**Product**
A mobile drawer cabinet that stands beside a dental chair and holds instruments and consumables. One person rolls it into place and parks it.

**Why**
Chairside stock sits on open trolleys. It gets splashed, can't be locked and tips when overloaded.

**Volume and cost**
- 600 a year
- Works cost at most €700

**Size and mass**
- Parks in a bay 620 mm wide and 620 mm deep, brakes set and key in
- Worktop 820 to 850 mm above the floor
- Empty mass at most 60 kg

**Storage**
- At least four spaces that take the clinic's 410 x 310 mm insert, each with 85 mm clear height
- One space for bottles 130 mm tall
- One shallow space for hand instruments, 30 mm clear
- Small items kept sorted in two of the spaces
- 20 kg in each of the larger spaces, 80 kg on and in the cabinet in all

**Work surfaces**
- The top carries 25 kg; nothing may roll or run off its back
- A second small surface at the right side reaches out at least 250 mm, carries 2.5 kg and is flush when put away

**Safety and security**
- On a level floor, no order of opening loaded drawers may tip it
- Closed and empty, it stands on a 10 degree slope
- One key secures all the drawers against a 150 N pull
- Drawers stay shut while it is rolled
- A drawer opens with at most 40 N

**Environment**
- Indoors, on hard floors
- Wiped with disinfectant many times a day, so no fasteners in the outer sides
- No power supply

The designer's answer:

**What decides the layout**

An open drawer puts its load in front of the wheels, and the brief limits both footprint and mass. I design each larger drawer for 250 N, the top for 300 N, the side surface for 30 N and a locked drawer for a 200 N pull. These leave margin over the brief.

**1. A 500 mm square body**

The caster stems stand 45 mm in from the sides, and a pedal reaches 70 mm from its stem. With the pedals turned outward the cabinet is 550 mm wide. A 600 mm body would measure 650 mm and miss the bay.

**2. Six drawers, in three box heights**

One box is 36 mm high, four are 96 mm and one is 150 mm. The four medium boxes are identical, which saves programs and set-ups. They are 432 mm wide inside, and 424 mm between the rivet tails, so the 410 mm insert drops in.

**3. Double-skinned sides**

Slides riveted straight to an outer panel would show their rivets. I put a 1 mm inner wall 20 mm inside a plain 0.8 mm skin. The two walls cost 40 mm of width and leave 460 mm inside. Powder reaches the hollow poorly, so these pieces are galvanised, each inner wall has a large window and the base has drain holes.

**4. Slides with 400 mm travel**

The boxes are 475 mm long, so 93 mm stays covered. Slides with 450 mm travel would show more, but would move 250 N another 50 mm out and cost 12.5 Nm of stability. With 400 mm, 355 mm of the box is clear of the handle above, enough for the 310 mm insert.

With the drawer out, its load is centred 144.5 mm ahead of the faces. Each slide carries 125 N on rivets 320 mm apart, so the front rivet takes 125 x 548.5 / 320 = 214 N. On a 1 mm wall and a 4 mm rivet that is 54 MPa in bearing.

**5. A plinth, a heavy back and an interlock, not ballast**

At worst the front wheels trail rearward. With the front casters under the body, the cabinet would then tip about a line 60 mm behind the drawer faces, and only some 33 Nm would hold it with one loaded drawer out. So the base runs on 60 mm in front of the faces as a plinth and takes the front casters with it, which brings the line to the faces. A front caster that bears 45 kg bends one side of the plinth with 445 N x 0.059 m = 26 Nm, about 100 MPa on its 40 mm high, 1 mm thick wall alone.

One drawer's contents pull with 250 N x 0.1445 m = 36 Nm. The 2.5 mm back weighs 6.4 kg and gives 63 N x 0.498 m = 31 Nm against it. I estimate that 80 Nm remains with one drawer out, as its own weight moves forward too.

Four drawers out at 20 kg each, the brief's 80 kg in all, would pull with 785 N x 0.1445 m = 113 Nm, and their own weight, moved forward, would take another 64 Nm. The 56 kg cabinet, balanced close to mid-depth, resists with 553 N x 0.247 m = 137 Nm. Ballast at the back for the difference would weigh at least 8 kg and break the 60 kg limit. So only one drawer may open at a time.

**6. One stack of links for interlock and lock**

Six separate locks would need six turns and wouldn't prevent tipping. Instead, five loose steel links stand on one another in an upright lock bar behind the right wall, with 10 mm of free height. Each lower drawer carries an acetal ramp that lifts the links above it by 8 mm as it opens. The 2 mm left is too little for a second drawer. The top drawer's steel catch holds the whole stack down.

The key turns a cam a quarter turn and lifts bar and links together by 8 mm. A 6 mm pin then overlaps each drawer's nose by 6 mm. Turned back, the parts fall by their own weight.

**7. The side tray shares the top drawer's height**

A separate band for its 50 mm face and 3 mm gap would raise the worktop from 826 to 879 mm, above the brief's range. So the tray is only 17 mm deep and passes 3 mm above the low top box. A push latch moves it out 38 mm, which leaves 26 mm behind the 12 mm face for a finger. The face needs no handle and lies flush.

**8. An acrylic worktop with a bonded rim**

A folded steel top would have open corners or welds to dress. A 12 mm slab of mineral-filled acrylic takes a bonded rim, 33 mm high, across the back and along the rear half of the sides. Four M4 screws hold it from below in brass inserts. Over the 405 mm between screws, the slab grows about 0.3 mm in 20 °C, so the frame holes are 5.5 mm.

**9. Fronts that can be set**

Each front is a folded pan, clamped to its box by the handle screws. Oversize holes let it move 1 mm each way, so the 3 mm gaps can be evened after welding and coating.

**How each family is made**

The cost aim and 600 a year rule out press tools for some thirty different sheet pieces.

- Body, boxes and fronts: laser cut, folded and powder coated, the body and boxes after welding. This asks for corner reliefs and 14 mm weld laps.
- Lock bar, links and cam: laser cut and zinc plated, with play for cut edges.
- Lock pins: turned from soft steel and riveted over.
- Worktop and ramps: routed from sheet, so no sharp inside corners.
- Organisers for two drawers: thermoformed polystyrene, with draft and large radii.
- Bought: ball slides, handles at 256 mm centres, cam lock, push latch, tray runners, casters, inserts and fasteners.

**Order of assembly**

1. Weld nuts to the caster plates, plates to the rails, and rails and back to the base.
2. Join each side to its inner wall, with the lock guide and tray surround on the right.
3. Weld the tray rails under the top frame, then join base, back, sides and top frame. Weld the drawer boxes; powder coat.
4. Screw in the casters and rivet in the slides.
5. Stand the links in the lock bar and lower the stack through the top frame.
6. Fit runners, latch and tray, then the worktop.
7. Build up the drawers and put them in from the top down. Even the gaps and add the keys.

**Check against the brief**

- Bay: met, 550 mm wide over turned-out pedals and at most 610 mm deep, with the front pedals turned forward and the rear ones back. The keys hang within that depth.
- Worktop height: met, 826 mm. On 75 mm casters and a 20 mm base it would be 806 mm, 14 mm low; 90 mm casters would give 821 mm. The base is 40 mm high instead, so that casters, folds and slab may vary by a few millimetres.
- Mass: not settled. As drawn it is 56 kg against 60 kg, but without the drawer latches or the spread in sheet thickness. The mineral in the top accounts for about 2 kg.
- Inserts: missed while the organisers are in, as they fill two of the four boxes. With them lifted out, all four have 95 mm inside height. The organisers must be reshaped to lie inside the inserts, once these are measured.
- Bottles and instruments: met, 149 and 35 mm inside height, but the lock takes up one front corner of the shallow drawer.
- Sorting: met, with organisers in two medium drawers.
- Drawer loads: slides are rated 35 kg a pair; box strength to be tested.
- Total load: to be tested. Counted on three casters, 136 kg is 45 kg each, against 65 kg rated.
- Worktop load: to be tested. At 12 mm the slab is thin, with 3 mm above the insert holes.
- Rim: met for things that roll; the seam is to be tested with liquid.
- Side surface: travel met, 295 mm, and flush; load to be tested.
- Tipping with drawers in use: to be tested. By estimate, it takes 80 Nm / 0.4 m = 200 N pressed on an open, loaded front to lift the rear wheels. Without the plinth, about 70 N could.
- 10 degree slope: estimated to tip only at about 20 degrees, but it may slide sooner; to be tested. With the front uphill, the front pair bears a quarter of the weight and would alone need 0.17 / 0.25 = 0.7 friction. So the rear pair has brakes too, for use outside the bay, where a foot can reach them; with all four set, 0.18 is enough.
- Locked pull: to be tested. An empty, braked cabinet lifts its rear wheels at 553 N x 0.247 m / 0.781 m = 175 N on the top handle, above the brief's 150 N but before the lock bears its full 200 N. Without the plinth, about 130 N would do it.
- Shut while rolled: missed unless the key is turned. Two 12 N detents hold a full drawer to about 1 m/s². Each drawer needs a self-closing latch, freed at the handle within the 40 N. Its bolt, its release and the room for them behind the front have to be worked out.
- Opening force: 35 N is the design limit; to be tested.
- Rolling by one person: the push is to be measured at the full 136 kg.
- No power supply: met, nothing in it needs one.
- Disinfectant: to be tested. Alcohol can craze plain acrylic, so the top is mineral-filled; it must still be tried with the clinic's wipes.
- Outer sides: met, no fasteners.
- Cost: not costed, so the €700 isn't shown; parts and hours must be priced before release. Shared boxes, bought slides and work without dies serve it.

Three weak spots remain. Feet may catch the plinth. A 100 N palm may press the left side in by 2 mm near the top and 4 mm at mid height. If the key is turned while the top drawer is open, the cam meets the frame, and the drawer shuts only once the key is turned back. All three stay open: the clinic has yet to be asked about the plinth, the left skin needs a stiffener, as does the right one, which is just as thin and unpropped at mid height, and the lock needs a stop against turning while its drawer is out.

**Open points**

The model that follows has neither the latches nor the reshaped organisers yet.

- Release waits for both, for the three weak spots and for the tests and sums named above.
- Mass, with under 4 kg in hand, must then be added up again.

design.py (build123d, millimetres) builds the pieces and their assembly, and ends with product, the parts list, where each made piece names the folder of its shop programs. Part 1 of 2:

FILE: design.py
from collections import Counter
from itertools import pairwise
from math import copysign, radians, tan

from build123d import *


# The drawers face -x, with their faces on x = 0; the side tray comes out toward -y.
WIDTH, DEPTH = 500, 500
THIN, SHEET, PLATE = 0.8, 1, 2  # skins and boxes, frame, brackets
LAP, HEM, SEAM = 14, 5, 0.2  # weld flange, leg of a hem, gap between cut edges
RIVET_HOLE, SMALL_HOLE, M3_CLEAR, M4_CLEAR, ADJUST, WASHER_T, WAVE_T = 4.2, 3.2, 3.4, 4.5, 5.5, 1, 0.5

# Drawers, from the top
FRONTS, FRONT_T, GAP = (60, 107, 107, 117, 117, 170), 18, 3
BOXES, BOX_L, BOX_LIFTS = (36, 96, 96, 96, 96, 150), 475, (2, *[4] * 5)  # the top box passes under the side tray, the others have room to sag
BOX_FLANGE, JIG_Y, JIG_UP = 12, 223.5, 18  # pins through the jig holes of flanges and liner set the box's place and width for welding
LINER_T, LINER_LIP, LINER_TAB, BUSH_D, BUSH_BORE = 1.2, 12, 20, 12, 6
BUSH_L, FRONT_PLAY = FRONT_T - THIN - LINER_T, 1  # a front is set this far each way, to even the gaps, before its handle screws clamp it
HANDLE_W, HANDLE_CROWN, HANDLE_BOW, HANDLE_BACK = 17, 5, (260, 22, 50, 12), (249, 20, 55, 9)  # foot of the crown and flat back: span, height, slant, knee
HANDLE_PITCH, HANDLE_THREAD = 256, 7  # M4 at the standard 256 centres
HANDLE_HOLES = [(-HANDLE_PITCH / 2, 0), (HANDLE_PITCH / 2, 0)]
ORGANISER, ORGANISER_T, POCKETS, POCKET_H, POCKET_LAND = (445, 410), 1.4, (2, 4), 25, 14

# Body
CASTER_H, BASE_H, PLINTH = 75, 40, 60  # the base runs on in front of the drawers and takes the front casters with it, against tipping
WALL, WINDOW, WINDOW_UP, DRAIN_D, DRAIN_PITCH = 20, (280, 615), 20, 6, 200  # a side's two skins; rinse and powder pass the inner one's window, and the base drains them
BACK_T = 2.5  # the heavy back is the counterweight of an open drawer
BODY_X, BODY_H, INSIDE, DECK = FRONT_T + 1, sum(FRONTS) + 7 * GAP, WIDTH - 2 * WALL, CASTER_H + BASE_H
MIDDLE, TOP = DECK + BODY_H / 2, DECK + BODY_H
FRONT_Z = [TOP - sum(FRONTS[:k]) - k * GAP for k in range(1, 7)]
BOX_Z = [z + lift for z, lift in zip(FRONT_Z, BOX_LIFTS)]

# Three-part ball slides, 12.7 thick, in the standard side space of 12.7 to 13.5
SLIDE_H, LOW_SLIDE_H, SLIDE_T, SLIDE_SPACE, SLIDE_L, SLIDE_X, TRAVEL = 45, 35, 12.7, 13.2, 400, 52, 400
WALL_HOLES, BOX_HOLES, ACCESS, SLIDE_UP = (32, 352), (48, 368), 9, (19, *[58] * 4, 111)
WEB, PLAY, MIDDLE_T, INNER_T, RELIEF_Y, GROOVE_Y, LUG = 1.2, 0.1, 10, 6, 5.2, 8.7, 10
MIDDLE_Y, INNER_Y, LUG_X = WEB + PLAY + MIDDLE_T / 2, SLIDE_T - INNER_T / 2, SLIDE_L - 2 * LUG - TRAVEL / 2
SLIDE_Z, BOX_W = [z + up for z, up in zip(BOX_Z, SLIDE_UP)], INSIDE - 2 * SLIDE_SPACE

# Worktop
SLAB_T, SLAB_W, SLAB_OVER, SLAB_CORNER, EASE = 12, 506, 6, 10, 1
RIM_H, RIM_X, RIM_END = 33, 250, 22
RIM_L = DEPTH + SLAB_OVER - SLAB_T - RIM_X
TOP_SCREWS, INSERT_D, INSERT_L, INSERT_BORE, INSERT_HOLE = [(x, y) for x in (55, 460) for y in (-160, 160)], 8, 8, 8.2, 9  # M4 inserts

# Side tray
FACE_X, FACE_L, FACE_H, FACE_GAP, BORDER = 255, 334, 50, 2, 6
FACE_T, TRAY_L, TRAY_H, TRAY_TRAVEL, OVERTRAVEL = 12, 400, 17, 295, 5  # shut, the tray stands short of its runners' ends, so the latch can trip
RUNNER_H, RUNNER_T, RUNNER_SPACE, RUNNER_L, RUNNER_Y, RUNNER_RACE, RUNNER_RELIEF = 17, 10, 10.5, 400, -228, 14, 4  # two-part miniature slides
RAIL_HOLES, TRAY_HOLES = (78, 378), (38, 238)  # along the runners; a rail's holes lie evenly about its middle, and all the tray's screws come out with it
PUSH, THROW, LATCH_HOLES, COLLAR_Z = 3, 38, (-18, 18), 10  # long-stroke push latch: it leaves room for a finger behind the face
NOTCH_L, NOTCH_H = FACE_L + 2 * FACE_GAP, GAP + FACE_H + FACE_GAP
TRAY_W, TRAY_Y, TRAY_Z = NOTCH_L - 2 * RUNNER_SPACE, (TRAY_L - WIDTH) / 2, TOP - GAP - 2 * SHEET - TRAY_H
RUNNER_Z, LATCH_L, WALL_NOTCH = TRAY_Z + TRAY_H / 2, WIDTH - WALL - TRAY_L, TOP - TRAY_Z + FACE_GAP

# Lock, in the standard hole of 19 with flats 16 apart
LOCK_Y, LOCK_Z, LOCK_D, LOCK_FLATS = -207, FRONT_Z[0] + FRONTS[0] / 2, 19, 16
KEY_X, KEY_W, KEY_L, KEY_T, KEY_EYE, BLADE_L, RING_R, RING_SAG = -9, 24, 32, 5, 25, 23, 11, 2.25
LOCK_L, LOCK_NUT, LOCK_NUT_T, CAM_X, CAM_SQUARE, CAM_W, CAM_REACH = 40, 22, 3, 42, 7, 15, 27

# Interlock: five loose links stand on one another in the lock bar, with room for one lift. Each lower drawer's ramp runs in between
# two pins and holds the links above it up, so their pins stand before the drawers above, and it keeps the pin under it down, so the
# drawers below can't lift theirs. The top drawer's catch keeps the whole stack down. The key lifts bar and stack, unless a drawer is out
LIFT, STACK_PLAY, PIN_GAP = 8, 10, 2  # a pin's gap is the same before a nose and under a ramp
PIN_X, PIN_D, PIN_L, PIN_END, PIN_CHAMFER, PIN_TAIL, PIN_HEAD = 44, 6, 11, 7, 0.5, 4, 6.4
SHANK_D, SHANK_L = 3.9, 5.1  # a pin's tail before it is riveted over
LINK_W, BAR_W, BAR_T, BAR_PLAY, BAR_TAIL, FLAG = 14, 28, 4, 0.5, 12, 52
RAMP_L, RAMP_T, RAMP_RUN, RAMP_HOLES, RAMP_UP = 420, 10, 14, (30, 150, 270, 390), (-PLATE, *[8] * 4, 61)  # undersides of catch and ramps, over their boxes'
CATCH_H, CATCH_L = 12, 410
NOSE_X, NOSE_H = PIN_X + PIN_D / 2 + PIN_GAP, 2 * PIN_END - PIN_D - PIN_GAP
RAMP_H, RAMP_Z = NOSE_H + LIFT, [z + up for z, up in zip(BOX_Z, RAMP_UP)]
PIN_Z = [z - PIN_GAP - PIN_D / 2 for z in RAMP_Z]  # the pins that stop the drawers
LINK_Z, LINKS = [z + PIN_END for z in PIN_Z[1:]], [a - b for a, b in pairwise(PIN_Z)]
BAR_X, BAR_Y, BAR_Z = PIN_X + (BAR_W - LINK_W) / 2, -INSIDE / 2 - SHEET - BAR_PLAY, PIN_Z[-1] - BAR_TAIL
FLAG_Z = LOCK_Z + CAM_REACH - LIFT
GUIDE_W, GUIDE_T, GUIDE_L = BAR_W + 2 * BAR_PLAY, BAR_T + 2 * BAR_PLAY + SHEET, TOP - WALL_NOTCH - BAR_Z
GUIDE_Z, GUIDE_TAB, GUIDE_TABS = BAR_Z + GUIDE_L / 2, 10, (GUIDE_W + SHEET, 100, 2, 7)  # tabs on the guide's legs place it in slots of the wall

# Twin-wheel casters: place and swivel angle
WHEEL_D, TYRE_T, TYRE_W, TRACK, TRAIL = 60, 6, 14, 26, 20
CASTER_X, CASTER_Y, SWIVELS = (40 - PLINTH, 450), (-205, 205), ((-30, -90), (10, 10))
CASTERS = [(x, y, angle) for x, angles in zip(CASTER_X, SWIVELS) for y, angle in zip(CASTER_Y, angles)]
STEM_D, STEM_L, HEX_H, RAIL_W = 10, 15, 8, 42  # M10 stems
PEDAL_X, PEDAL_Z, PEDAL_L, PEDAL_SWING = 26, 64, 44, 25  # turned outward, a pedal stands 20 to 30 out from the base, for the foot
RAIL_T, RAIL_SLOT, PAD, PAD_T, NUT_PILOT = 2.5, (330, 20), (30, 40), 5, 12.5  # caster rails and plates, with the hole for a DIN 929 weld nut

UP, DOWN = (Align.CENTER, Align.CENTER, Align.MIN), (Align.CENTER, Align.CENTER, Align.MAX)
FROM_END, FROM_WALL = (Align.MIN, Align.MIN, Align.CENTER), (Align.MIN, Align.CENTER)


# Sheet metal features

def folded(t, plane, length, *points):
    """Sheet folded square along the points with an inside radius of t, centred on the plane; the metal lies to their left."""
    skin = [Vector(point) for point in points]
    left = [Vector(0, 0, t).cross((b - a).normalized()) for a, b in pairwise(skin)]
    other = [point + a + b for point, (a, b) in zip(skin, pairwise([Vector(), *left, Vector()]))]
    with BuildPart() as sheet:
        with BuildSketch(plane):
            Polygon(*skin, *other[::-1], align=None)
        extrude(amount=length / 2, both=True)
        for *corner, (a, b) in zip(skin[1:], other[1:], pairwise(left)):
            for point, radius in zip(corner, (2 * t, t) if a.cross(b).Z > 0 else (t, 2 * t)):
                fillet(sheet.edges().sort_by_distance(plane.from_local_coords(point))[0], radius)
    return sheet.part


def channel(t, plane, length, width, legs):
    return folded(t, plane, length, (-width / 2, legs), (-width / 2, 0), (width / 2, 0), (width / 2, legs))


def pan(t, length, width, depth):
    """A floor on z = 0 with four walls; the end walls cover the long ones at the corners."""
    with BuildPart() as sheet:
        add(channel(t, Plane.XZ, width - 4 * t, length, depth))
        add(channel(t, Plane.YZ, length - 4 * t, width, depth))
        with BuildSketch(Plane.XY.offset(2 * t)):  # a bend relief stays open at each corner
            with GridLocations(length - t, 0, 2, 1):
                Rectangle(t, width)
            with GridLocations(0, width - t, 1, 2):
                Rectangle(length - 2 * (t + SEAM), t)
        extrude(amount=depth - 2 * t)
    return sheet.part


def hem(plane, length, x, top):
    """An open hem on the wall that stands left of x, turned over to the right."""
    with BuildPart() as curl:
        with BuildSketch(plane), Locations((x + THIN / 2, top - 1.5 * THIN)):
            Circle(1.5 * THIN)
            Circle(THIN / 2, mode=Mode.SUBTRACT)
            Rectangle(HEM, HEM, align=(Align.CENTER, Align.MAX), mode=Mode.SUBTRACT)
            with Locations((THIN, -HEM / 2)):
                Rectangle(THIN, HEM)
        extrude(amount=length / 2, both=True)
    return curl.part


def pierce(plane, d, points):
    """Through holes in the piece that is being built."""
    with Locations(plane), Locations(*points):
        Hole(d / 2)


# Body

def make_base():
    with BuildPart() as base:
        add(pan(SHEET, DEPTH + PLINTH, WIDTH, BASE_H))
        pierce(Plane.XY, DRAIN_D, GridLocations(DRAIN_PITCH, WIDTH - WALL, 2, 2).local_locations)
    return base.part


def make_caster_rail():
    w, h = RAIL_W / 2, BASE_H - SHEET - RAIL_T
    with BuildPart() as rail:
        add(folded(RAIL_T, Plane.XZ, WIDTH - 2 * (SHEET + SEAM), (-w - LAP, h), (-w, h), (-w, 0), (w, 0), (w, h), (w + LAP, h)))
        with Locations((0, 0, h - RAIL_T)), GridLocations(0, WIDTH, 1, 2):  # the flanges stop short of the base's bends
            Box(RAIL_W + 2 * LAP, 4 * SHEET, 2 * RAIL_T, align=UP, mode=Mode.SUBTRACT)
        with BuildSketch():  # lightened between the casters
            SlotOverall(*RAIL_SLOT, rotation=90)
        extrude(amount=RAIL_T, mode=Mode.SUBTRACT)
        pierce(Plane.XY, STEM_D + 1, [(0, y) for y in CASTER_Y])
    return rail.part


def make_caster_plate():
    with BuildPart() as plate:
        Box(*PAD, PAD_T, align=UP)
        Hole((NUT_PILOT + SEAM) / 2)
    return plate.part


def outer_skin():
    return folded(THIN, Plane.XY, BODY_H, (BODY_X, WALL), (BODY_X, 0), (DEPTH, 0), (DEPTH, WALL + LAP))


def make_left_side():  # its top flange is stitched to the inner wall, and props the skin as the sill does on the right
    middle, top, length = (BODY_X + DEPTH) / 2, -BODY_H / 2, DEPTH - BODY_X - 2 * LAP
    with BuildPart() as side:
        add(outer_skin())
        with BuildSketch(Plane.XZ), Locations((middle, top)):  # room for the bend, with a relief at each end
            Rectangle(length, 4 * THIN)
            with GridLocations(length + THIN, 0, 2, 1):
                SlotOverall(6 * THIN, THIN, rotation=90)
        extrude(amount=-THIN, mode=Mode.SUBTRACT)
        add(folded(THIN, Plane.YZ.offset(middle), length, (0, top + LAP), (0, top), (WALL - SHEET - SEAM, top)))
    return side.part


def make_right_side():
    with BuildPart() as side:
        add(outer_skin())
        with BuildSketch(Plane.XZ), Locations((FACE_X, BODY_H / 2)):
            Rectangle(NOTCH_L, 2 * (NOTCH_H + 2 * SHEET))
        extrude(amount=-THIN, mode=Mode.SUBTRACT)
    return side.part


def inner_wall():
    front, rear, legs = BODY_X + THIN, DEPTH - THIN, WALL - 2 * THIN
    with BuildPart() as wall:
        add(folded(SHEET, Plane.XY, BODY_H, (front, legs), (front, 0), (rear, 0), (rear, legs)))
        pierce(Plane.XZ, RIVET_HOLE, [(SLIDE_X + x, z - MIDDLE) for x in WALL_HOLES for z in SLIDE_Z])
        with BuildSketch(Plane.XZ), Locations((SLIDE_X + sum(WALL_HOLES) / 2, WINDOW_UP - BODY_H / 2)):
            RectangleRounded(*WINDOW, WALL, align=(Align.CENTER, Align.MIN))
        extrude(amount=-SHEET, mode=Mode.SUBTRACT)
    return wall.part


def make_left_wall():
    with BuildPart() as wall:
        add(inner_wall())
        pierce(Plane.XZ, SMALL_HOLE, [(FACE_X + x, RUNNER_Z - MIDDLE) for x in LATCH_HOLES])
    return wall.part


def make_right_wall():
    with BuildPart() as wall:
        mirror(inner_wall(), Plane.XZ)
        with BuildSketch(Plane.XZ):
            with Locations((FACE_X, BODY_H / 2)):
                Rectangle(NOTCH_L, 2 * WALL_NOTCH)
            with Locations((BAR_X, BODY_H / 2)):
                Rectangle(GUIDE_W, 2 * WALL_NOTCH)
            with Locations((BAR_X, GUIDE_Z - MIDDLE)), GridLocations(*GUIDE_TABS):
                Rectangle(SHEET + 2 * SEAM, GUIDE_TAB + 2 * SEAM)
            with Locations((PIN_X, BODY_H / 2)):  # the lock pins run down this slot, and the lowest rests on its end
                SlotOverall(2 * (TOP - PIN_Z[-1]) + PIN_D, PIN_D + 2 * BAR_PLAY, rotation=90)
        extrude(amount=SHEET, mode=Mode.SUBTRACT)
    return wall.part


def make_back():  # the inner walls are set against its edges
    return folded(BACK_T, Plane.XZ, INSIDE, (-LAP, 0), (0, 0), (0, BODY_H))


def make_top_frame():
    rear = DEPTH - THIN - BACK_T
    with BuildPart() as frame:
        add(folded(SHEET, Plane.XZ, INSIDE, (rear, -LAP), (rear, 0), (BODY_X, 0), (BODY_X, -LAP)))
        with BuildSketch():
            with Locations((FACE_X, 0)):
                RectangleRounded(NOTCH_L - 2 * LAP, INSIDE - 3 * WALL, 10)
            with Locations((BAR_X, -INSIDE / 2)):  # way in for the lock bar
                RectangleRounded(GUIDE_W, 2 * FLAG, 1)
        extrude(amount=-SHEET, mode=Mode.SUBTRACT)
        pierce(Plane.XY, ADJUST, TOP_SCREWS)
    return frame.part



def make_slab():
    with BuildPart() as slab:
        with BuildSketch() as outline, Locations((RIM_X, 0)):
            Rectangle(RIM_X + SLAB_OVER, SLAB_W, align=(Align.MAX, Align.CENTER))
            fillet(outline.vertices().group_by(Axis.X)[0], SLAB_CORNER)
        extrude(amount=SLAB_T)
        fillet(slab.edges().group_by(Axis.Z)[-1].sort_by(Axis.X)[:-1], EASE)
        with Locations((RIM_X, 0)):  # square under the rim, for a flush seam
            Box(RIM_L + SLAB_T, SLAB_W, SLAB_T, align=(Align.MIN, Align.CENTER, Align.MIN))
        with Locations(*TOP_SCREWS):
            Hole(INSERT_BORE / 2, INSERT_HOLE)
    return slab.part


def make_rim(length, end=0):
    with BuildPart() as strip:
        with BuildSketch() as outline:
            Rectangle(length, RIM_H, align=Align.MIN)
            if end:
                fillet(outline.vertices().sort_by_distance((0, RIM_H))[0], end)
        extrude(amount=SLAB_T)
        fillet(strip.edges().filter_by(Axis.X).group_by(Axis.Y)[-1], EASE)
    return strip.part


# Drawers; k counts them from 0 at the top

def lock_hole(play):
    with BuildSketch(Plane.YZ) as hole, Locations((LOCK_Y, 0)):
        Circle(LOCK_D / 2 + play)
        Rectangle(LOCK_FLATS + 2 * play, FRONTS[0], mode=Mode.INTERSECT)
    return hole.sketch


def make_front(k):
    with BuildPart() as front:
        add(Plane.YZ * pan(THIN, WIDTH, FRONTS[k], FRONT_T))
        pierce(Plane.YZ, M4_CLEAR, HANDLE_HOLES)
        if k == 0:
            extrude(lock_hole(SEAM), THIN, mode=Mode.SUBTRACT)
    return front.part


def make_liner(k):  # the front wall of a box, which closes the front from behind
    section, edge = Plane.ZX.rotated((0, 180, 0)), 2 * (THIN + FRONT_PLAY)
    with BuildPart() as liner:
        add(channel(LINER_T, section, WIDTH - edge, FRONTS[k] - edge, LINER_LIP))
        with GridLocations(0, HANDLE_PITCH, 1, 2):  # the front bears on four tabs, so it can't rock on the bushes
            add(channel(LINER_T, section, LINER_TAB, FRONTS[k] - edge, FRONT_T - THIN))
        pierce(Plane.YZ, ADJUST, HANDLE_HOLES)
        pierce(Plane.YZ, SMALL_HOLE, [(y, BOX_LIFTS[k] + JIG_UP - FRONTS[k] / 2) for y in (-JIG_Y, JIG_Y)])
        if k == 0:
            extrude(lock_hole(FRONT_PLAY + SEAM), -LINER_T, mode=Mode.SUBTRACT)
    return liner.part


def make_bush():  # a handle screw clamps front and liner on it
    return make_sleeve(BUSH_BORE, BUSH_D, BUSH_L)


def make_box(k):
    section, length, side = Plane.YZ.offset(BOX_L / 2 + THIN), BOX_L - 2 * THIN, BOX_W / 2
    with BuildPart() as box:
        add(channel(THIN, section, length, BOX_W, BOXES[k] - 1.5 * THIN))
        mirror(add(hem(section, length, side, BOXES[k])), Plane.XZ)
        add(folded(THIN, Plane.XZ, BOX_W - 6 * THIN, (0, LAP), (0, 0), (LAP, 0)))
        mirror(add(folded(THIN, Plane.XY.offset(BOXES[k] / 2), BOXES[k] - 8 * THIN, (0, side + BOX_FLANGE), (0, side - THIN), (LAP, side - THIN))), Plane.XZ)
        pierce(Plane.YZ, SMALL_HOLE, [(y, JIG_UP) for y in (-JIG_Y, JIG_Y)])
        pierce(Plane.XZ, RIVET_HOLE, [(SLIDE_X + x - FRONT_T, SLIDE_UP[k]) for x in BOX_HOLES])
        if k:
            with Locations(Plane.XZ.offset(side)), Locations(*[(NOSE_X + x - FRONT_T, RAMP_UP[k] + RAMP_H / 2) for x in RAMP_HOLES]):
                Hole(RIVET_HOLE / 2, THIN)
    return box.part


def make_end(k):  # the rear wall of a box
    width, low, high = BOX_W - 2 * THIN, 3 * THIN, BOXES[k] - 1.5 * THIN
    with BuildPart() as end:
        add(folded(THIN, Plane.XZ, width - 4 * THIN, (-LAP, THIN), (0, THIN), (0, high)))
        add(channel(THIN, Plane.XY.rotated((0, 0, 90)).offset((low + high) / 2), high - low, width, LAP))
        add(hem(Plane.XZ.rotated((0, 0, 180)), width - 4 * THIN, THIN, BOXES[k]))
    return end.part


def organiser_form(skin, margin=0):
    """All that lies more than skin below the organiser's upper face."""
    pitch = [(size - POCKET_LAND) / count for size, count in zip(ORGANISER, POCKETS)]
    with BuildPart() as form:
        with Locations((0, 0, -skin)):
            Box(*[size + 2 * margin for size in ORGANISER], POCKET_H + 5, align=DOWN)
        with BuildSketch(Plane.XY.offset(-skin)), GridLocations(*pitch, *POCKETS):
            RectangleRounded(*[step - POCKET_LAND + 2 * skin for step in pitch], 16 + skin)
        extrude(amount=-POCKET_H, taper=5, mode=Mode.SUBTRACT)
        _, floors, lands = form.faces().filter_by(Plane.XY).group_by(Axis.Z)
        fillet(floors.edges(), 8 + skin)
        fillet(lands[0].inner_wires().edges(), 5 - skin)
    return form.part


def make_organiser():
    with BuildPart() as organiser:
        add(organiser_form(0))
        add(organiser_form(ORGANISER_T), mode=Mode.SUBTRACT)
    return organiser.part


# Side tray

def make_surround():
    with BuildPart() as surround:
        with BuildSketch(Plane.XZ):
            Rectangle(NOTCH_L + 2 * BORDER, NOTCH_H + BORDER, align=(Align.CENTER, Align.MAX))
            Rectangle(NOTCH_L, 2 * (NOTCH_H + 2 * SHEET), mode=Mode.SUBTRACT)
        extrude(amount=SHEET)
        add(folded(SHEET, Plane.YZ, NOTCH_L - 2 * SHEET, (WALL - SHEET, -NOTCH_H), (-SHEET, -NOTCH_H), (-SHEET, -NOTCH_H - BORDER)))  # sill
    return surround.part


def make_tray_face():
    return pan(SHEET, FACE_L, FACE_H, FACE_T)


def make_tray():  # its corners are welded shut before it is coated
    with BuildPart() as tray:
        add(pan(SHEET, TRAY_W, TRAY_L, TRAY_H))
        pierce(Plane.YZ, M3_CLEAR, [(RUNNER_Y + y - TRAY_Y, TRAY_H / 2) for y in TRAY_HOLES])
    return tray.part


def make_tray_rail():
    h = TOP - SHEET - TRAY_Z
    with BuildPart() as rail:
        add(folded(SHEET, Plane.XZ, INSIDE, (0, 0), (0, h), (-LAP, h)))
        pierce(Plane.YZ, SMALL_HOLE, [(RUNNER_Y + y, TRAY_H / 2) for y in RAIL_HOLES])
    return rail.part

# Lock and interlock: a quarter turn stands the cam upright under the bar's flag, and a pin rises before the nose of each drawer

def make_cam():
    with BuildPart() as cam:
        with BuildSketch():
            with Locations((CAM_REACH, 0)):
                SlotOverall(CAM_REACH + CAM_W / 2, CAM_W, align=(Align.MAX, Align.CENTER))
            Rectangle(CAM_SQUARE + SEAM, CAM_SQUARE + SEAM, mode=Mode.SUBTRACT)
        extrude(amount=PLATE)
    return cam.part


def pin_holes(heights):
    with Locations(Plane.XZ.offset(BAR_T)), Locations(*[(0, z) for z in heights]):
        CounterSinkHole(PIN_TAIL / 2, PIN_HEAD / 2, counter_sink_angle=90)


def make_lock_bar(drilled=True):  # the links stand in its long notch
    with BuildPart() as bar:
        add(folded(BAR_T, Plane.YZ.offset(BAR_X - PIN_X), BAR_W, (0, 0), (0, FLAG_Z - BAR_Z), (FLAG, FLAG_Z - BAR_Z)))
        with Locations((0, 0, LINK_Z[-1] - BAR_Z)):
            Box(LINK_W + 2 * BAR_PLAY, 2 * BAR_T, sum(LINKS) + STACK_PLAY, align=UP, mode=Mode.SUBTRACT)
        if drilled:
            pin_holes([BAR_TAIL])
    return bar.part


def make_link(k, drilled=True):  # its upper pin stops drawer k, its lower one rides on the ramp of the next
    with BuildPart() as link:
        Box(LINK_W, BAR_T, LINKS[k], align=(Align.CENTER, Align.MAX, Align.MIN))
        if drilled:
            pin_holes([PIN_END, LINKS[k] - PIN_END])
    return link.part

def make_lock_pin(riveted=True):
    with BuildPart() as pin:
        Cylinder(PIN_D / 2, PIN_L, align=UP)
        chamfer(pin.edges().sort_by(Axis.Z)[-1], PIN_CHAMFER)
        if riveted:
            Cylinder(PIN_TAIL / 2, BAR_T, align=DOWN)
            with Locations((0, 0, -BAR_T)):
                Cone(PIN_HEAD / 2, PIN_TAIL / 2, (PIN_HEAD - PIN_TAIL) / 2, align=UP)
        else:
            Cylinder(SHANK_D / 2, SHANK_L, align=DOWN)
    return pin.part


def make_lock_guide():  # keeps bar and links against the right wall, and ties the two edges of its slot together
    with BuildPart() as guide:
        add(channel(SHEET, Plane.XY, GUIDE_L, GUIDE_W + 2 * SHEET, GUIDE_T))
        with Locations(Plane.XZ.offset(-GUIDE_T)), GridLocations(*GUIDE_TABS):
            Box(SHEET, GUIDE_TAB, SHEET - SEAM, align=DOWN)
    return guide.part


def make_catch():  # lies under the top box, and passes over the top pin without touching it
    with BuildPart() as catch:
        add(folded(PLATE, Plane.XZ.offset(RAMP_T / 2), RAMP_T, (0, CATCH_H), (0, 0), (CATCH_L, 0)))
        with Locations((LAP, 0)):
            Box(CATCH_L - LAP, LAP, PLATE, align=Align.MIN)
    return catch.part


def make_ramp():  # its square nose meets a lifted pin; the rear slope lets the drawer be put in
    with BuildPart() as ramp:
        with BuildSketch():
            Polygon((0, 0), (RAMP_L, 0), (RAMP_L, NOSE_H), (RAMP_L - RAMP_RUN, RAMP_H), (RAMP_RUN, RAMP_H), (0, NOSE_H), align=None)
        extrude(amount=RAMP_T)
        pierce(Plane.XY, M4_CLEAR, [(x, RAMP_H / 2) for x in RAMP_HOLES])
    return ramp.part


# Bought parts, without their balls, bumpers, detents, springs, wafers, brake shoes and screw sockets

def bow(span, high, slant, knee):
    """A line along the handle, run on past both feet."""
    run = 1 / tan(radians(slant))
    foot, top = span / 2 + HANDLE_CROWN * run, span / 2 - high * run
    with BuildLine(Plane.XZ) as line:
        FilletPolyline((-foot, -HANDLE_CROWN), (-top, high), (top, high), (foot, -HANDLE_CROWN), radius=knee)
    return line.wire()


def make_handle():
    path = bow(*HANDLE_BOW)
    with BuildPart() as handle:
        with BuildSketch(Plane(path @ 0, (0, 1, 0), path % 0)):
            Ellipse(HANDLE_W / 2, HANDLE_CROWN)
        sweep(path=path)
        split(bisect_by=Plane.XY)
        extrude(Face(bow(*HANDLE_BACK).close()), HANDLE_W, both=True, mode=Mode.SUBTRACT)
        with Locations(*HANDLE_HOLES):
            Hole(2, HANDLE_THREAD)
    return handle.part


def make_slide_outer(height):
    with BuildPart() as member:
        with BuildSketch(Plane.YZ):
            RectangleRounded(MIDDLE_T, height, 2.5, align=FROM_WALL)
        extrude(amount=SLIDE_L + WEB)
        with BuildSketch(Plane.YZ), Locations((MIDDLE_Y, 0)):
            SlotOverall(height - 8 + 2 * PLAY, MIDDLE_T + 2 * PLAY, rotation=90)
        extrude(amount=SLIDE_L, mode=Mode.SUBTRACT)
        with Locations((LUG_X, 0)):
            Box(LUG, 4.5, 15, align=FROM_END)
        pierce(Plane.XZ, M4_CLEAR, [(x, 0) for x in WALL_HOLES])
    return member.part


def make_slide_middle(height):
    with BuildPart() as member:
        with BuildSketch(Plane.YZ):
            with Locations((MIDDLE_Y, 0)):
                SlotOverall(height - 8, MIDDLE_T, rotation=90)
            with Locations((INNER_Y, 0)):
                SlotOverall(height - 20 + 2 * PLAY, INNER_T + 2 * PLAY, rotation=90, mode=Mode.SUBTRACT)
            Rectangle(RELIEF_Y, 10, align=FROM_WALL, mode=Mode.SUBTRACT)
        extrude(amount=SLIDE_L)
        Box(SLIDE_L - LUG, RELIEF_Y, 16, align=FROM_END, mode=Mode.SUBTRACT)
        with Locations((LUG_X, RELIEF_Y)):
            Box(LUG, 2.8, 5, align=FROM_END)
        pierce(Plane.XZ, ACCESS, [(x, 0) for x in WALL_HOLES])
    return member.part


def make_slide_inner(height):
    with BuildPart() as member:
        with BuildSketch(Plane.YZ):
            with Locations((INNER_Y, 0)):
                SlotOverall(height - 20, INNER_T, rotation=90)
            Rectangle(GROOVE_Y, 6, align=FROM_WALL, mode=Mode.SUBTRACT)
        extrude(amount=SLIDE_L)
        with Locations(Plane.XZ.offset(WEB - SLIDE_SPACE)), Locations(*[(x, 0) for x in BOX_HOLES]):
            Box(20, ACCESS, WEB, align=DOWN)  # sprung tabs take up the spare side space
            Cylinder(ACCESS / 2, INNER_T, align=UP, mode=Mode.SUBTRACT)
            Hole(M4_CLEAR / 2)
    return member.part


def make_slide_clip():  # rides in over the middle member's lug and stops against it on the way out
    with BuildPart() as clip:
        with BuildSketch(), Locations((SLIDE_L, GROOVE_Y)):
            Polygon((0, 0), (-3, 0), (-LUG, -1.3), (-LUG, -1.8), (-3, -0.5), (0, -0.5), align=None)
        extrude(amount=2.5, both=True)
    return clip.part


def make_runner_outer():
    with BuildPart() as member:
        with BuildSketch(Plane.YZ.offset(OVERTRAVEL)):
            RectangleRounded(RUNNER_T - 1, RUNNER_H, 2, align=FROM_WALL)
        extrude(amount=RUNNER_L + WEB)
        with BuildSketch(Plane.YZ.offset(OVERTRAVEL)), Locations((WEB, 0)):
            RectangleRounded(RUNNER_T - WEB + PLAY, RUNNER_RACE + 2 * PLAY, 4 + PLAY, align=FROM_WALL)
        extrude(amount=RUNNER_L, mode=Mode.SUBTRACT)
        with Locations((RUNNER_L - 1.5 * LUG - TRAY_TRAVEL, 0)):
            Box(LUG / 2, 3.7, 10, align=FROM_END)
        pierce(Plane.XZ, M3_CLEAR, [(x, 0) for x in RAIL_HOLES])
    return member.part


def make_runner_inner():
    with BuildPart() as member:
        with BuildSketch(Plane.YZ):
            with Locations((WEB + PLAY, 0)):
                RectangleRounded(RUNNER_T - WEB - PLAY, RUNNER_RACE, 4, align=FROM_WALL)
            Rectangle(RUNNER_RELIEF, 6.5, align=FROM_WALL, mode=Mode.SUBTRACT)
        extrude(amount=RUNNER_L)
        Box(RUNNER_L - LUG, RUNNER_RELIEF, RUNNER_H, align=FROM_END, mode=Mode.SUBTRACT)
        with Locations(*[(x, RUNNER_T) for x in TRAY_HOLES]):  # sprung tabs take up the spare side space
            Box(20, 2 * (RUNNER_SPACE - RUNNER_T), 6)
        pierce(Plane.XZ, ACCESS, [(x, 0) for x in RAIL_HOLES])
        pierce(Plane.XZ, 3, [(x, 0) for x in TRAY_HOLES])
    return member.part


def make_latch():
    with BuildPart() as latch:
        Box(48, 16, PLATE, align=UP)
        Box(14, 16, LATCH_L - PUSH, align=UP)
        Hole(4 + PLAY)
        with Locations((0, 0, COLLAR_Z - PUSH)):
            Cylinder(5 + PLAY, PUSH + 3 + THROW, align=UP, mode=Mode.SUBTRACT)
        pierce(Plane.XY, M3_CLEAR, [(x, 0) for x in LATCH_HOLES])
    return latch.part


def make_plunger():
    with BuildPart() as plunger, Locations((0, 0, COLLAR_Z)):
        Cylinder(4, LATCH_L - COLLAR_Z, align=UP)
        Cylinder(5, 3, align=UP)
    return plunger.part


def make_cylinder():
    with BuildPart() as cylinder:
        with BuildSketch():
            Circle(LOCK_D / 2)
            Rectangle(LOCK_FLATS, LOCK_D, mode=Mode.INTERSECT)
        extrude(amount=LOCK_L)
        Cylinder(11.5, 3, align=DOWN)
        fillet(cylinder.edges().sort_by(Axis.Z)[0], 2)
        Hole(6 + PLAY / 2)
    return cylinder.part


def make_nut(flats, high, bore):
    with BuildPart() as nut:
        with BuildSketch():
            RegularPolygon(flats / 2, 6, major_radius=False)
        extrude(amount=high)
        Hole(bore / 2)
    return nut.part


def make_plug():
    with BuildPart() as plug:
        with BuildSketch(Plane.XZ):
            Polygon((0, -4), (7, -4), (7, -3), (6, -3), (6, LOCK_L + PLAY), (7, LOCK_L + PLAY), (7, CAM_X), (0, CAM_X), align=None)
        revolve(axis=Axis.Z)
        with Locations((0, 0, CAM_X)):
            Box(CAM_SQUARE, CAM_SQUARE, PLATE - SEAM, align=UP)
            Hole(2, 8)
        Box(2 + PLAY, 8 + PLAY, 2 * (KEY_X + BLADE_L), mode=Mode.SUBTRACT)
    return plug.part


def make_key_blade():
    with BuildPart() as blade:
        with BuildSketch(Plane.XZ):
            Polygon((-8, 0), (BLADE_L, 0), (BLADE_L, 1), (20, 2.8), (18, 1.8), (16, 3), (14, 2.2), (10, 4), (-8, 4), align=None)
            mirror(about=Plane.XZ)
        extrude(amount=1, both=True)
    return blade.part


def make_key_head():
    with BuildPart() as head:
        with BuildSketch(Plane.XZ):
            Rectangle(KEY_L - KEY_W / 2, KEY_W, align=(Align.MAX, Align.CENTER))
            with Locations((KEY_W / 2 - KEY_L, 0)):
                Circle(KEY_W / 2)
            with Locations((-KEY_EYE, 0)):
                Circle(3, mode=Mode.SUBTRACT)
        extrude(amount=KEY_T / 2, both=True)
        fillet(head.faces().filter_by(Axis.Y).edges(), 1.2)
        with Locations((-9, 0)), GridLocations(0, KEY_T, 1, 2):  # grip lines
            Box(1.5, 0.8, KEY_W, mode=Mode.SUBTRACT)
        add(make_key_blade(), mode=Mode.SUBTRACT)
    return head.part


def make_key_ring():  # two turns of wire, drawn as one
    with BuildPart() as ring:
        Torus(RING_R, 0.6, rotation=(0, 90, 0))
    return ring.part


def make_stem():
    with BuildPart() as stem:
        with BuildSketch():
            RegularPolygon(8.5, 6, major_radius=False)
        extrude(amount=-HEX_H)
        Cylinder(STEM_D / 2, STEM_L, align=UP)
        Cylinder(4, HEX_H + 16, align=DOWN)
    return stem.part


def make_caster_frame():
    axle, neck = (TRAIL, WHEEL_D / 2), CASTER_H - HEX_H
    with BuildPart() as frame:
        with BuildSketch(Plane.XZ):
            with Locations(axle):
                Circle(WHEEL_D / 2 - 2)
            Polygon((-8, WHEEL_D / 2), (48, WHEEL_D / 2), (PEDAL_X + 5, neck), (-8, neck), align=None)
        extrude(amount=(TRACK - TYRE_W) / 2 - 2 * PLAY, both=True)
        with Locations((0, 0, neck)):
            Cylinder(13, neck - WHEEL_D - 1, align=DOWN)
            Hole(4 + PLAY / 2, 17)
        pierce(Plane.XZ, 8 + PLAY, [axle])
        pierce(Plane.XZ, 4 + PLAY, [(PEDAL_X, PEDAL_Z)])
    return frame.part


def make_wheels():
    with BuildPart() as wheels:
        Cylinder(4, TRACK)
        with Locations((0, 0, -TRACK / 2), (0, 0, TRACK / 2)):
            Cylinder(WHEEL_D / 2 - TYRE_T, TYRE_W)
    return wheels.part


def make_tyre():
    with BuildPart() as tyre:
        Cylinder(WHEEL_D / 2, TYRE_W)
        fillet(tyre.edges().filter_by(GeomType.CIRCLE), 2.5)
        Hole(WHEEL_D / 2 - TYRE_T)
    return tyre.part


def make_pedal():
    with BuildPart() as pedal:
        with BuildSketch(Plane.XZ), Locations((PEDAL_L, 0)):
            SlotOverall(PEDAL_L + 4, 7, align=(Align.MAX, Align.CENTER))
        extrude(amount=11, both=True)
        Box(32, TRACK - TYRE_W, 8, mode=Mode.SUBTRACT)
        Cylinder(2, 20, rotation=(90, 0, 0))
    return pedal.part


def make_screw(d, length, head, high):
    with BuildPart() as screw:
        Cylinder(head / 2, high, align=UP)
        fillet(screw.edges().sort_by(Axis.Z)[-1], 0.8 * high)
        Cylinder(d / 2, length, align=DOWN)
    return screw.part


def make_rivet(d, grip):
    """A blind rivet as set."""
    with BuildPart() as rivet:
        add(make_screw(d, grip, 2 * d, 0.3 * d))
        with Locations((0, 0, -grip)):
            Cone(d / 2, 0.7 * d, d, align=DOWN)
    return rivet.part


def make_weld_nut():
    with BuildPart() as nut:
        add(make_nut(17, HEX_H, STEM_D))
        add(make_sleeve(STEM_D, NUT_PILOT, 1, DOWN))
    return nut.part


def make_sleeve(bore, outside, high, align=UP):
    with BuildPart() as sleeve:
        Cylinder(outside / 2, high, align=align)
        Hole(bore / 2)
    return sleeve.part


if __name__ == "__main__":
    FORE, AFT, RIGHT, LEFT, ABOVE, BELOW, SIDES = (-1, 0, 0), (1, 0, 0), (0, -1, 0), (0, 1, 0), (0, 0, 1), (0, 0, -1), (-1, 1)

    def facing(way, *at):
        return Plane(at, z_dir=way).location

    fronts = [Pos(0, 0, z + h / 2) for z, h in zip(FRONT_Z, FRONTS)]
    liners = [Pos(FRONT_T, 0, 0) * place for place in fronts]
    boxes = [Pos(FRONT_T, 0, z) for z in BOX_Z]
    ends = [place * Pos(BOX_L, 0, 0) for place in boxes]
    feet = [place * facing(AFT, FRONT_T, y, z) for place in fronts for y, z in HANDLE_HOLES]
    ramps = [Location((NOSE_X, -BOX_W / 2, z), (90, 0, 0)) for z in RAMP_Z[1:]]
    links = [Pos(PIN_X, BAR_Y, z) for z in LINK_Z]
    slides = [Pos(SLIDE_X, s * INSIDE / 2, z) * Rot(90 + 90 * s, 0, 0) for z in SLIDE_Z for s in SIDES]
    runners = [Pos(FACE_X + s * NOTCH_L / 2, RUNNER_Y, RUNNER_Z) * Rot(0, 90 - 90 * s, 90) for s in SIDES]
    inserts = [facing(BELOW, x, y, TOP) for x, y in TOP_SCREWS]
    latch, lock = Location((FACE_X, INSIDE / 2, RUNNER_Z), (90, 0, 0)), Pos(0, LOCK_Y, LOCK_Z) * Plane.YZ.location
    ring = Pos(KEY_X - KEY_EYE, LOCK_Y, LOCK_Z - RING_R - RING_SAG)
    keys = [Pos(KEY_X, LOCK_Y, LOCK_Z), ring * Rot(0, 90, 0) * Pos(RING_R + RING_SAG + KEY_EYE, 0, 0)]
    casters = [Pos(x, y, 0) * Rot(0, 0, angle) for x, y, angle in CASTERS]
    axles = [place * Pos(TRAIL, 0, WHEEL_D / 2) * Rot(-90, 0, 0) for place in casters]
    pedals = [place * Pos(PEDAL_X, 0, PEDAL_Z) for place in casters]
    handle, organiser, medium_end, clip = make_handle(), make_organiser(), make_end(1), make_slide_clip()
    screw, long_screw, washer = make_screw(4, 8, 7.6, 2.2), make_screw(4, 25, 7.6, 2.2), make_sleeve(4.3, 12, WASHER_T)
    wall_rivet, box_rivet, ramp_rivet, bush = *[make_rivet(4, grip) for grip in (WEB + SHEET, WEB + THIN, RAMP_T + THIN)], make_bush()

    assembly = Compound(children=[
        Location(((DEPTH - PLINTH) / 2, 0, DECK), (180, 0, 0)) * make_base(),  # Base-1
        *[Pos(x, 0, CASTER_H) * make_caster_rail() for x in CASTER_X],  # Caster rail
        *[Pos(x, y, CASTER_H + RAIL_T) * make_caster_plate() for x, y, _ in CASTERS],  # Caster plate
        *[Pos(x, y, CASTER_H + RAIL_T + PAD_T) * make_weld_nut() for x, y, _ in CASTERS],  # Weld nut
        Location((0, WIDTH / 2, MIDDLE), (180, 0, 0)) * make_left_side(),  # Left side-1
        Location((0, -WIDTH / 2, MIDDLE)) * make_right_side(),  # Right side-1
        Location((0, INSIDE / 2, MIDDLE)) * make_left_wall(),  # Left wall-1
        Location((0, -INSIDE / 2, MIDDLE)) * make_right_wall(),  # Right wall-1
        Location((DEPTH - THIN, 0, DECK)) * make_back(),  # Back-1
        Location((0, 0, TOP)) * make_top_frame(),  # Top frame-1
        Location((0, 0, TOP)) * make_slab(),  # Slab-1
        Location((RIM_X + RIM_L, -SLAB_W / 2, TOP + SLAB_T), (90, 90, 0)) * make_rim(SLAB_W),  # Back rim-1
        *[Location((RIM_X, y, TOP + SLAB_T), (90, 0, 0)) * make_rim(RIM_L, RIM_END) for y in (SLAB_T - SLAB_W / 2, SLAB_W / 2)],  # Side rim
        *[place * make_sleeve(4, INSERT_D, INSERT_L, DOWN) for place in inserts],  # Insert
        *[place * Pos(0, 0, SHEET) * make_sleeve(4.3, 9, WAVE_T) for place in inserts],  # Top washer
        *[place * Pos(0, 0, SHEET + WAVE_T) * screw for place in inserts],  # Top screw
        fronts[0] * make_front(0),  # Top front-1
        *[place * make_front(1) for place in fronts[1:3]],  # Upper front
        *[place * make_front(3) for place in fronts[3:5]],  # Lower front
        fronts[5] * make_front(5),  # Deep front-1
        liners[0] * make_liner(0),  # Top liner-1
        *[place * make_liner(1) for place in liners[1:3]],  # Upper liner
        *[place * make_liner(3) for place in liners[3:5]],  # Lower liner
        liners[5] * make_liner(5),  # Deep liner-1
        boxes[0] * make_box(0),  # Top box-1
        *[place * make_box(1) for place in boxes[1:5]],  # Medium box
        boxes[5] * make_box(5),  # Deep box-1
        ends[0] * make_end(0),  # Top end-1
        *[place * medium_end for place in ends[1:5]],  # Medium end
        ends[5] * make_end(5),  # Deep end-1
        *[place * Pos(0, 0, THIN - FRONT_T) * bush for place in feet],  # Bush
        *[place * Rot(0, -90, 90) * handle for place in fronts],  # Handle
        *[place * washer for place in feet],  # Handle washer
        *[place * Pos(0, 0, WASHER_T) * long_screw for place in feet],  # Handle screw
        *[place * Pos(BOX_L / 2, 0, THIN + POCKET_H + ORGANISER_T) * organiser for place in boxes[1:3]],  # Organiser
        *[place * make_slide_outer(LOW_SLIDE_H) for place in slides[:2]],  # Low slide outer
        *[place * make_slide_middle(LOW_SLIDE_H) for place in slides[:2]],  # Low slide middle
        *[place * make_slide_inner(LOW_SLIDE_H) for place in slides[:2]],  # Low slide inner
        *[place * clip for place in slides[:2]],  # Low slide clip
        *slides[2:] * make_slide_outer(SLIDE_H),  # Slide outer
        *slides[2:] * make_slide_middle(SLIDE_H),  # Slide middle
        *slides[2:] * make_slide_inner(SLIDE_H),  # Slide inner
        *slides[2:] * clip,  # Slide clip
        *[place * facing(LEFT, x, WEB, 0) * wall_rivet for place in slides for x in WALL_HOLES],  # Wall rivet
        *[place * facing(RIGHT, x, SLIDE_SPACE - WEB, 0) * box_rivet for place in slides for x in BOX_HOLES],  # Box rivet
        Location((FACE_X, -WIDTH / 2, TOP)) * make_surround(),  # Surround-1
        Location((FACE_X, -WIDTH / 2 - SHEET, TOP - GAP - FACE_H / 2), (-90, 0, 0)) * make_tray_face(),  # Tray face-1
        Location((FACE_X, TRAY_Y, TRAY_Z)) * make_tray(),  # Tray-1
        *[Location((FACE_X + s * NOTCH_L / 2, 0, TRAY_Z), 90 + 90 * s) * make_tray_rail() for s in SIDES],  # Tray rail
        *[place * make_runner_outer() for place in runners],  # Runner outer
        *[place * make_runner_inner() for place in runners],  # Runner inner

        *[place * facing(LEFT, x, WEB, 0) * make_rivet(3, WEB + SHEET) for place in runners for x in RAIL_HOLES],  # Runner rivet
        *[latch * Pos(x, 0, PLATE) * make_rivet(3, PLATE + SHEET) for x in LATCH_HOLES],  # Latch rivet
        *[place * facing(LEFT, x, RUNNER_SPACE + SHEET, 0) * make_screw(3, 5, 5.7, 1.65) for place in runners for x in TRAY_HOLES],  # Tray screw
        latch * make_latch(),  # Latch-1
        latch * make_plunger(),  # Plunger-1
        lock * make_cylinder(),  # Cylinder-1
        lock * make_plug(),  # Plug-1
        lock * Pos(0, 0, THIN) * make_nut(LOCK_NUT, LOCK_NUT_T, LOCK_D),  # Lock nut-1
        lock * Pos(0, 0, CAM_X) * make_cam(),  # Cam-1
        lock * Pos(0, 0, CAM_X + PLATE) * washer,  # Cam washer-1
        lock * Pos(0, 0, CAM_X + PLATE + WASHER_T) * screw,  # Cam screw-1
        Location((PIN_X, BAR_Y, BAR_Z)) * make_lock_bar(),  # Lock bar-1
        links[0] * make_link(0),  # Top link-1
        links[1] * make_link(1),  # Upper link-1
        *links[2:] * make_link(2),  # Lower link
        *[facing(LEFT, PIN_X, BAR_Y, z) for z in [PIN_Z[0], *(z + s * PIN_END for z in LINK_Z for s in (1, -1))]] * make_lock_pin(),  # Lock pin
        Location((BAR_X, -INSIDE / 2 - SHEET - GUIDE_T, GUIDE_Z)) * make_lock_guide(),  # Lock guide-1

        Location((NOSE_X, -BOX_W / 2, RAMP_Z[0])) * make_catch(),  # Catch-1
        *ramps * make_ramp(),  # Ramp
        *[place * Pos(x, RAMP_H / 2, RAMP_T) * ramp_rivet for place in ramps for x in RAMP_HOLES],  # Ramp rivet
        *[place * make_key_blade() for place in keys],  # Key blade
        *[place * make_key_head() for place in keys],  # Key head
        ring * make_key_ring(),  # Key ring-1
        *[Pos(x, y, CASTER_H) * make_stem() for x, y, _ in CASTERS],  # Stem
        *[place * make_caster_frame() for place in casters],  # Caster frame
        *[place * make_wheels() for place in axles],  # Wheels
        *[place * Pos(0, 0, s * TRACK / 2) * make_tyre() for place in axles for s in SIDES],  # Tyre
        *[place * make_pedal() for place in pedals],  # Pedal
    ])

    taken = Counter()

    def take(*pieces, count=1):
        """The next copies of each of these pieces."""
        taken.update(pieces * count)
        return [f"{piece}-{taken[piece] - n}" for piece in pieces for n in reversed(range(count))]

    def made(material, finish, *names, **more):
        return {name: {"folder": name.lower().replace(" ", "_"), "material": material, "finish": finish, **more} for name in names}

    def bought(name, material, finish, grams, *threads):
        return {"bought": name, "material": material, "finish": finish, "grams": grams, "threads": threads}

    def thread(d, pitch, start, end, male=False):
        return {"male": male, "d": d, "pitch": pitch, "from": start, "to": end}

    def put(way, *copies, travel=40):
        return {"put": copies, "from": way, "travel": travel}

    def group(name, first, *steps):
        return {"group": name, "steps": [{"put": first}, *steps]}

    def joint(name, kind, on, place, axis, **more):
        return {"name": name, "type": kind, "on": on, "moves": name, "at": place.position, "axis": axis, **more}

    WHITE, STONE, PALE, ZINC = "#dde2e0 paint", "#cfd3c9 plastic", "#a5a596 plastic", "zinc steel"
    LOCK, KEY = f"threaded wafer cam lock {LOCK_D} x {LOCK_L}, quarter turn", "key with moulded head"
    CASTER = "twin-wheel swivel caster 60 mm, M10 x 15 stem, 65 kg, with brake"
    LATCH, RUNNER = f"magnetic push latch, {THROW} mm throw, 15 N", "miniature ball slide 17 x 400, 300 mm travel, tapped M3, 10 kg a pair"
    SLIDES = [(kind, h, f"three-part ball slide {h} x {SLIDE_L}, full extension, 12 N hold-in detent, {kg} kg a pair") for kind, h, kg in (("Slide", SLIDE_H, 35), ("Low slide", LOW_SLIDE_H, 25))]
    pins, stack = take("Lock pin", count=11), take("Top link", "Upper link") + take("Lower link", count=3) + ["Lock bar-1"]
    levels = {name: [piece, *pins[2 * k:2 * k + 2]] for k, (name, piece) in enumerate(zip([*(f"link {k}" for k in range(1, 6)), "bar"], stack))}
    bodies, joins, joints, stops, followers, slide_steps, drawer_steps, caster_steps = {"body": ["Base-1"], **levels}, [], [], [], [], [], [], []

    for k, (size, depth) in enumerate(zip(("Top", "Upper", "Upper", "Lower", "Lower", "Deep"), ("Top", *["Medium"] * 4, "Deep"))):
        drawer = f"drawer {k + 1}"
        front, liner, box, end, grip, track = take(f"{size} front", f"{size} liner", f"{depth} box", f"{depth} end", "Handle", "Ramp" if k else "Catch")
        bushes, washers, screws = (take(piece, count=2) for piece in ("Bush", "Handle washer", "Handle screw"))
        bodies[drawer] = [box, end, track, front, liner, grip, *bushes, *washers, *screws]
        joins += [[end, box, "weld"], [liner, box, "weld"]]  # spot welds
        joins += [[copy, liner, "weld"] for copy in bushes]  # TIG tacks
        steps = [put(AFT, end), put(FORE, liner), put(FORE, *bushes)]
        if k:
            link, below = list(levels)[k - 1:k + 1]
            ramp_rivets = take("Ramp rivet", count=len(RAMP_HOLES))
            bodies[drawer] += ramp_rivets
            joins += [[rivet, box, "stake"] for rivet in ramp_rivets]
            joints[:0] = [joint(link, "slide", below, links[k - 1], ABOVE, range=[0, STACK_PLAY])]
            stops += [{"joint": link, "at": 0, "between": stack[k - 1:k + 1]}, {"joint": link, "at": STACK_PLAY, "between": [stack[0], stack[-1]]}]
            followers += [{"joint": link, "between": [levels[link][-1], track], "toward": -1}]
            steps += [put(RIGHT, track), put(RIGHT, *ramp_rivets), put(FORE, front)]
        else:
            bodies[drawer] += ["Cylinder-1", "Lock nut-1"]
            joins += [[track, box, "weld"]]  # spot welds
            steps += [put(BELOW, track), group("top front", [front], put(FORE, "Cylinder-1", "Plug-1", travel=2 * LOCK_L), put(AFT, "Lock nut-1", travel=2 * LOCK_L)),
                      put(FORE, "@top front", travel=2 * LOCK_L), *(put(AFT, copy) for copy in take("Cam", "Cam washer", "Cam screw"))]
        steps += [put(FORE, grip), put(AFT, *washers), put(AFT, *screws)]
        for hand, out, inward, place in zip(("Right", "Left"), (RIGHT, LEFT), (LEFT, RIGHT), slides[2 * k:]):
            outer, middle, inner, stop = take(*[f"{'Slide' if k else 'Low slide'} {member}" for member in ("outer", "middle", "inner", "clip")])
            slide, wall_rivets, box_rivets = f"{hand.lower()} slide {k + 1}", take("Wall rivet", count=2), take("Box rivet", count=2)
            bodies[slide] = [middle]
            bodies[drawer] += [inner, stop, *box_rivets]
            joins += [[rivet, f"{hand} wall-1", "stake"] for rivet in wall_rivets] + [[rivet, box, "stake"] for rivet in box_rivets]
            joints += [joint(slide, "slide", "body", place, FORE, range=[0, TRAVEL / 2])]
            followers += [{"joint": slide, "between": [middle, stop], "toward": -1}]  # no spring: the clip draws it out and its balls carry it back
            stops += [{"joint": drawer, "at": 0, "between": [inner, outer]}, {"joint": drawer, "at": TRAVEL, "between": [stop, middle]}]
            slide_steps += [put(inward, outer, middle), put(inward, *wall_rivets)]
            steps += [put(out, inner, stop), put(out, *box_rivets)]
        joints += [joint(drawer, "slide", "body", Pos(SLIDE_X, 0, SLIDE_Z[k]), FORE, range=[0, TRAVEL], holds_by=[inner, outer],  # held only when shut, by both slides' detents
                         after={"spare key": 90} if k == 1 else {})]  # a hand holds the hanging key aside for the second drawer
        if k in (1, 2):
            bodies[drawer] += [f"Organiser-{k}"]
            joins += [[f"Organiser-{k}", box, "rests"]]
            steps += [put(ABOVE, f"Organiser-{k}", travel=FRONTS[k])]
        lifted = {copy: (0, 0, LIFT) for level in list(levels.values())[:k] for copy in level}  # by the ramp, on its way in
        drawer_steps += [group(drawer, [box], *steps), put(FORE, f"@{drawer}", travel=DEPTH) | {"aside": lifted}]

    for k, (place, axle) in enumerate(zip(casters, axles), 1):
        stem, frame, pedal, *wheel = take("Stem", "Caster frame", "Pedal", "Wheels") + take("Tyre", count=2)
        across = axle.z_axis.direction
        bodies |= {f"swivel {k}": [frame], f"wheel {k}": wheel, f"brake {k}": [pedal]}
        joints += [joint(f"swivel {k}", "hinge", "body", place * Pos(0, 0, CASTER_H - HEX_H), ABOVE), joint(f"wheel {k}", "hinge", f"swivel {k}", axle, across)]
        joints += [joint(f"brake {k}", "hinge", f"swivel {k}", pedals[k - 1], across, range=[0, PEDAL_SWING], holds_by=[pedal, frame])]  # past centre, it holds a shoe on the treads
        caster_steps += [put(BELOW, stem, frame, *wheel, pedal)]

    product = {
        "name": "Mobile drawer cabinet",
        "yearly": 600,
        "pieces": {
            **made("galvanised steel DX51D", WHITE, "Base", "Left side", "Right side", "Left wall", "Right wall", "Lock guide"),  # zinc guards what powder can't reach
            **made("steel DC01", WHITE, "Caster rail", "Back", "Top frame", "Catch", "Top front", "Upper front", "Lower front", "Deep front",
                   "Top liner", "Upper liner", "Lower liner", "Deep liner", "Top box", "Medium box", "Deep box", "Top end", "Medium end", "Deep end",
                   "Surround", "Tray face", "Tray", "Tray rail"),
            **made("mild steel S235", WHITE, "Caster plate", "Bush"),
            **made("steel DC01", ZINC, "Cam"),
            **made("mild steel S235", ZINC, "Lock bar", "Top link", "Upper link", "Lower link"),
            **made("mild steel S235", ZINC, "Lock pin", set=True),
            **made("mineral-filled acrylic", STONE, "Slab", "Back rim", "Side rim"),
            **made("acetal (POM)", "white plastic", "Ramp"),
            **made("HIPS", "white plastic", "Organiser"),
            "Handle": bought(f"bow pull, {HANDLE_PITCH} mm centres, M4, satin anodised", "aluminium", "satin aluminium", 80,
                             *[thread(4, 0.7, [x, y, 0], [x, y, HANDLE_THREAD]) for x, y in HANDLE_HOLES]),
            **{f"{kind} outer": bought(name, "steel", ZINC, 3.4 * h) for kind, h, name in SLIDES},
            **{f"{kind} middle": bought(name, "steel", ZINC, 3 * h) for kind, h, name in SLIDES},
            **{f"{kind} inner": bought(name, "steel", ZINC, 2 * h) for kind, h, name in SLIDES},
            **{f"{kind} clip": {"bought": name, "material": "spring steel", "finish": ZINC, "flexible": True} for kind, h, name in SLIDES},
            "Runner outer": bought(RUNNER, "steel", ZINC, 80),
            "Runner inner": bought(RUNNER, "steel", ZINC, 60, *[thread(3, 0.5, [x, RUNNER_SPACE, 0], [x, RUNNER_RELIEF, 0]) for x in TRAY_HOLES]),
            "Latch": bought(LATCH, "ABS", "grey plastic", 16),
            "Plunger": bought(LATCH, "ABS", "grey plastic", 4),
            "Cylinder": bought(LOCK, "zinc", "black paint", 45, thread(LOCK_D, 1, [0, 0, 0], [0, 0, LOCK_L], male=True)),
            "Plug": bought(LOCK, "zinc", "black paint", 32, thread(4, 0.7, [0, 0, CAM_X + PLATE - SEAM], [0, 0, CAM_X - 8])),
            "Lock nut": bought(f"cam lock nut M{LOCK_D} x 1", "steel", ZINC, 3, thread(LOCK_D, 1, [0, 0, 0], [0, 0, LOCK_NUT_T])),
            "Key blade": bought(KEY, "brass", "nickel", 4),
            "Key head": bought(KEY, "PP", "black plastic", 3),
            "Key ring": bought("split ring 22 mm", "spring steel", "nickel", 0.6),
            "Stem": bought(CASTER, "steel", ZINC, 30, thread(STEM_D, 1.5, [0, 0, 0], [0, 0, STEM_L], male=True)),
            "Caster frame": bought(CASTER, "PA6-GF30", PALE, 55),
            "Wheels": bought(CASTER, "PA6", PALE, 55),
            "Tyre": bought(CASTER, "TPU", "black rubber", 12),
            "Pedal": bought(CASTER, "PA6", "black plastic", 3),
            "Weld nut": bought("weld nut DIN 929 M10", "mild steel S235", WHITE, 10, thread(STEM_D, 1.5, [0, 0, -1], [0, 0, HEX_H])),
            "Insert": bought("knurled brass insert M4, 8 x 8", "brass", "brass", 2.5, thread(4, 0.7, [0, 0, 0], [0, 0, -INSERT_L])),
            **{f"{use} rivet": bought("blind rivet ISO 15979 4 x 6", "steel", ZINC, 1) | {"set": True} for use in ("Wall", "Box")},
            "Ramp rivet": bought("blind rivet ISO 15977 4 x 16", "aluminium", "aluminium", 0.8) | {"set": True},
            **{f"{use} rivet": bought("blind rivet ISO 15977 3 x 6", "aluminium", "aluminium", 0.3) | {"set": True} for use in ("Runner", "Latch")},
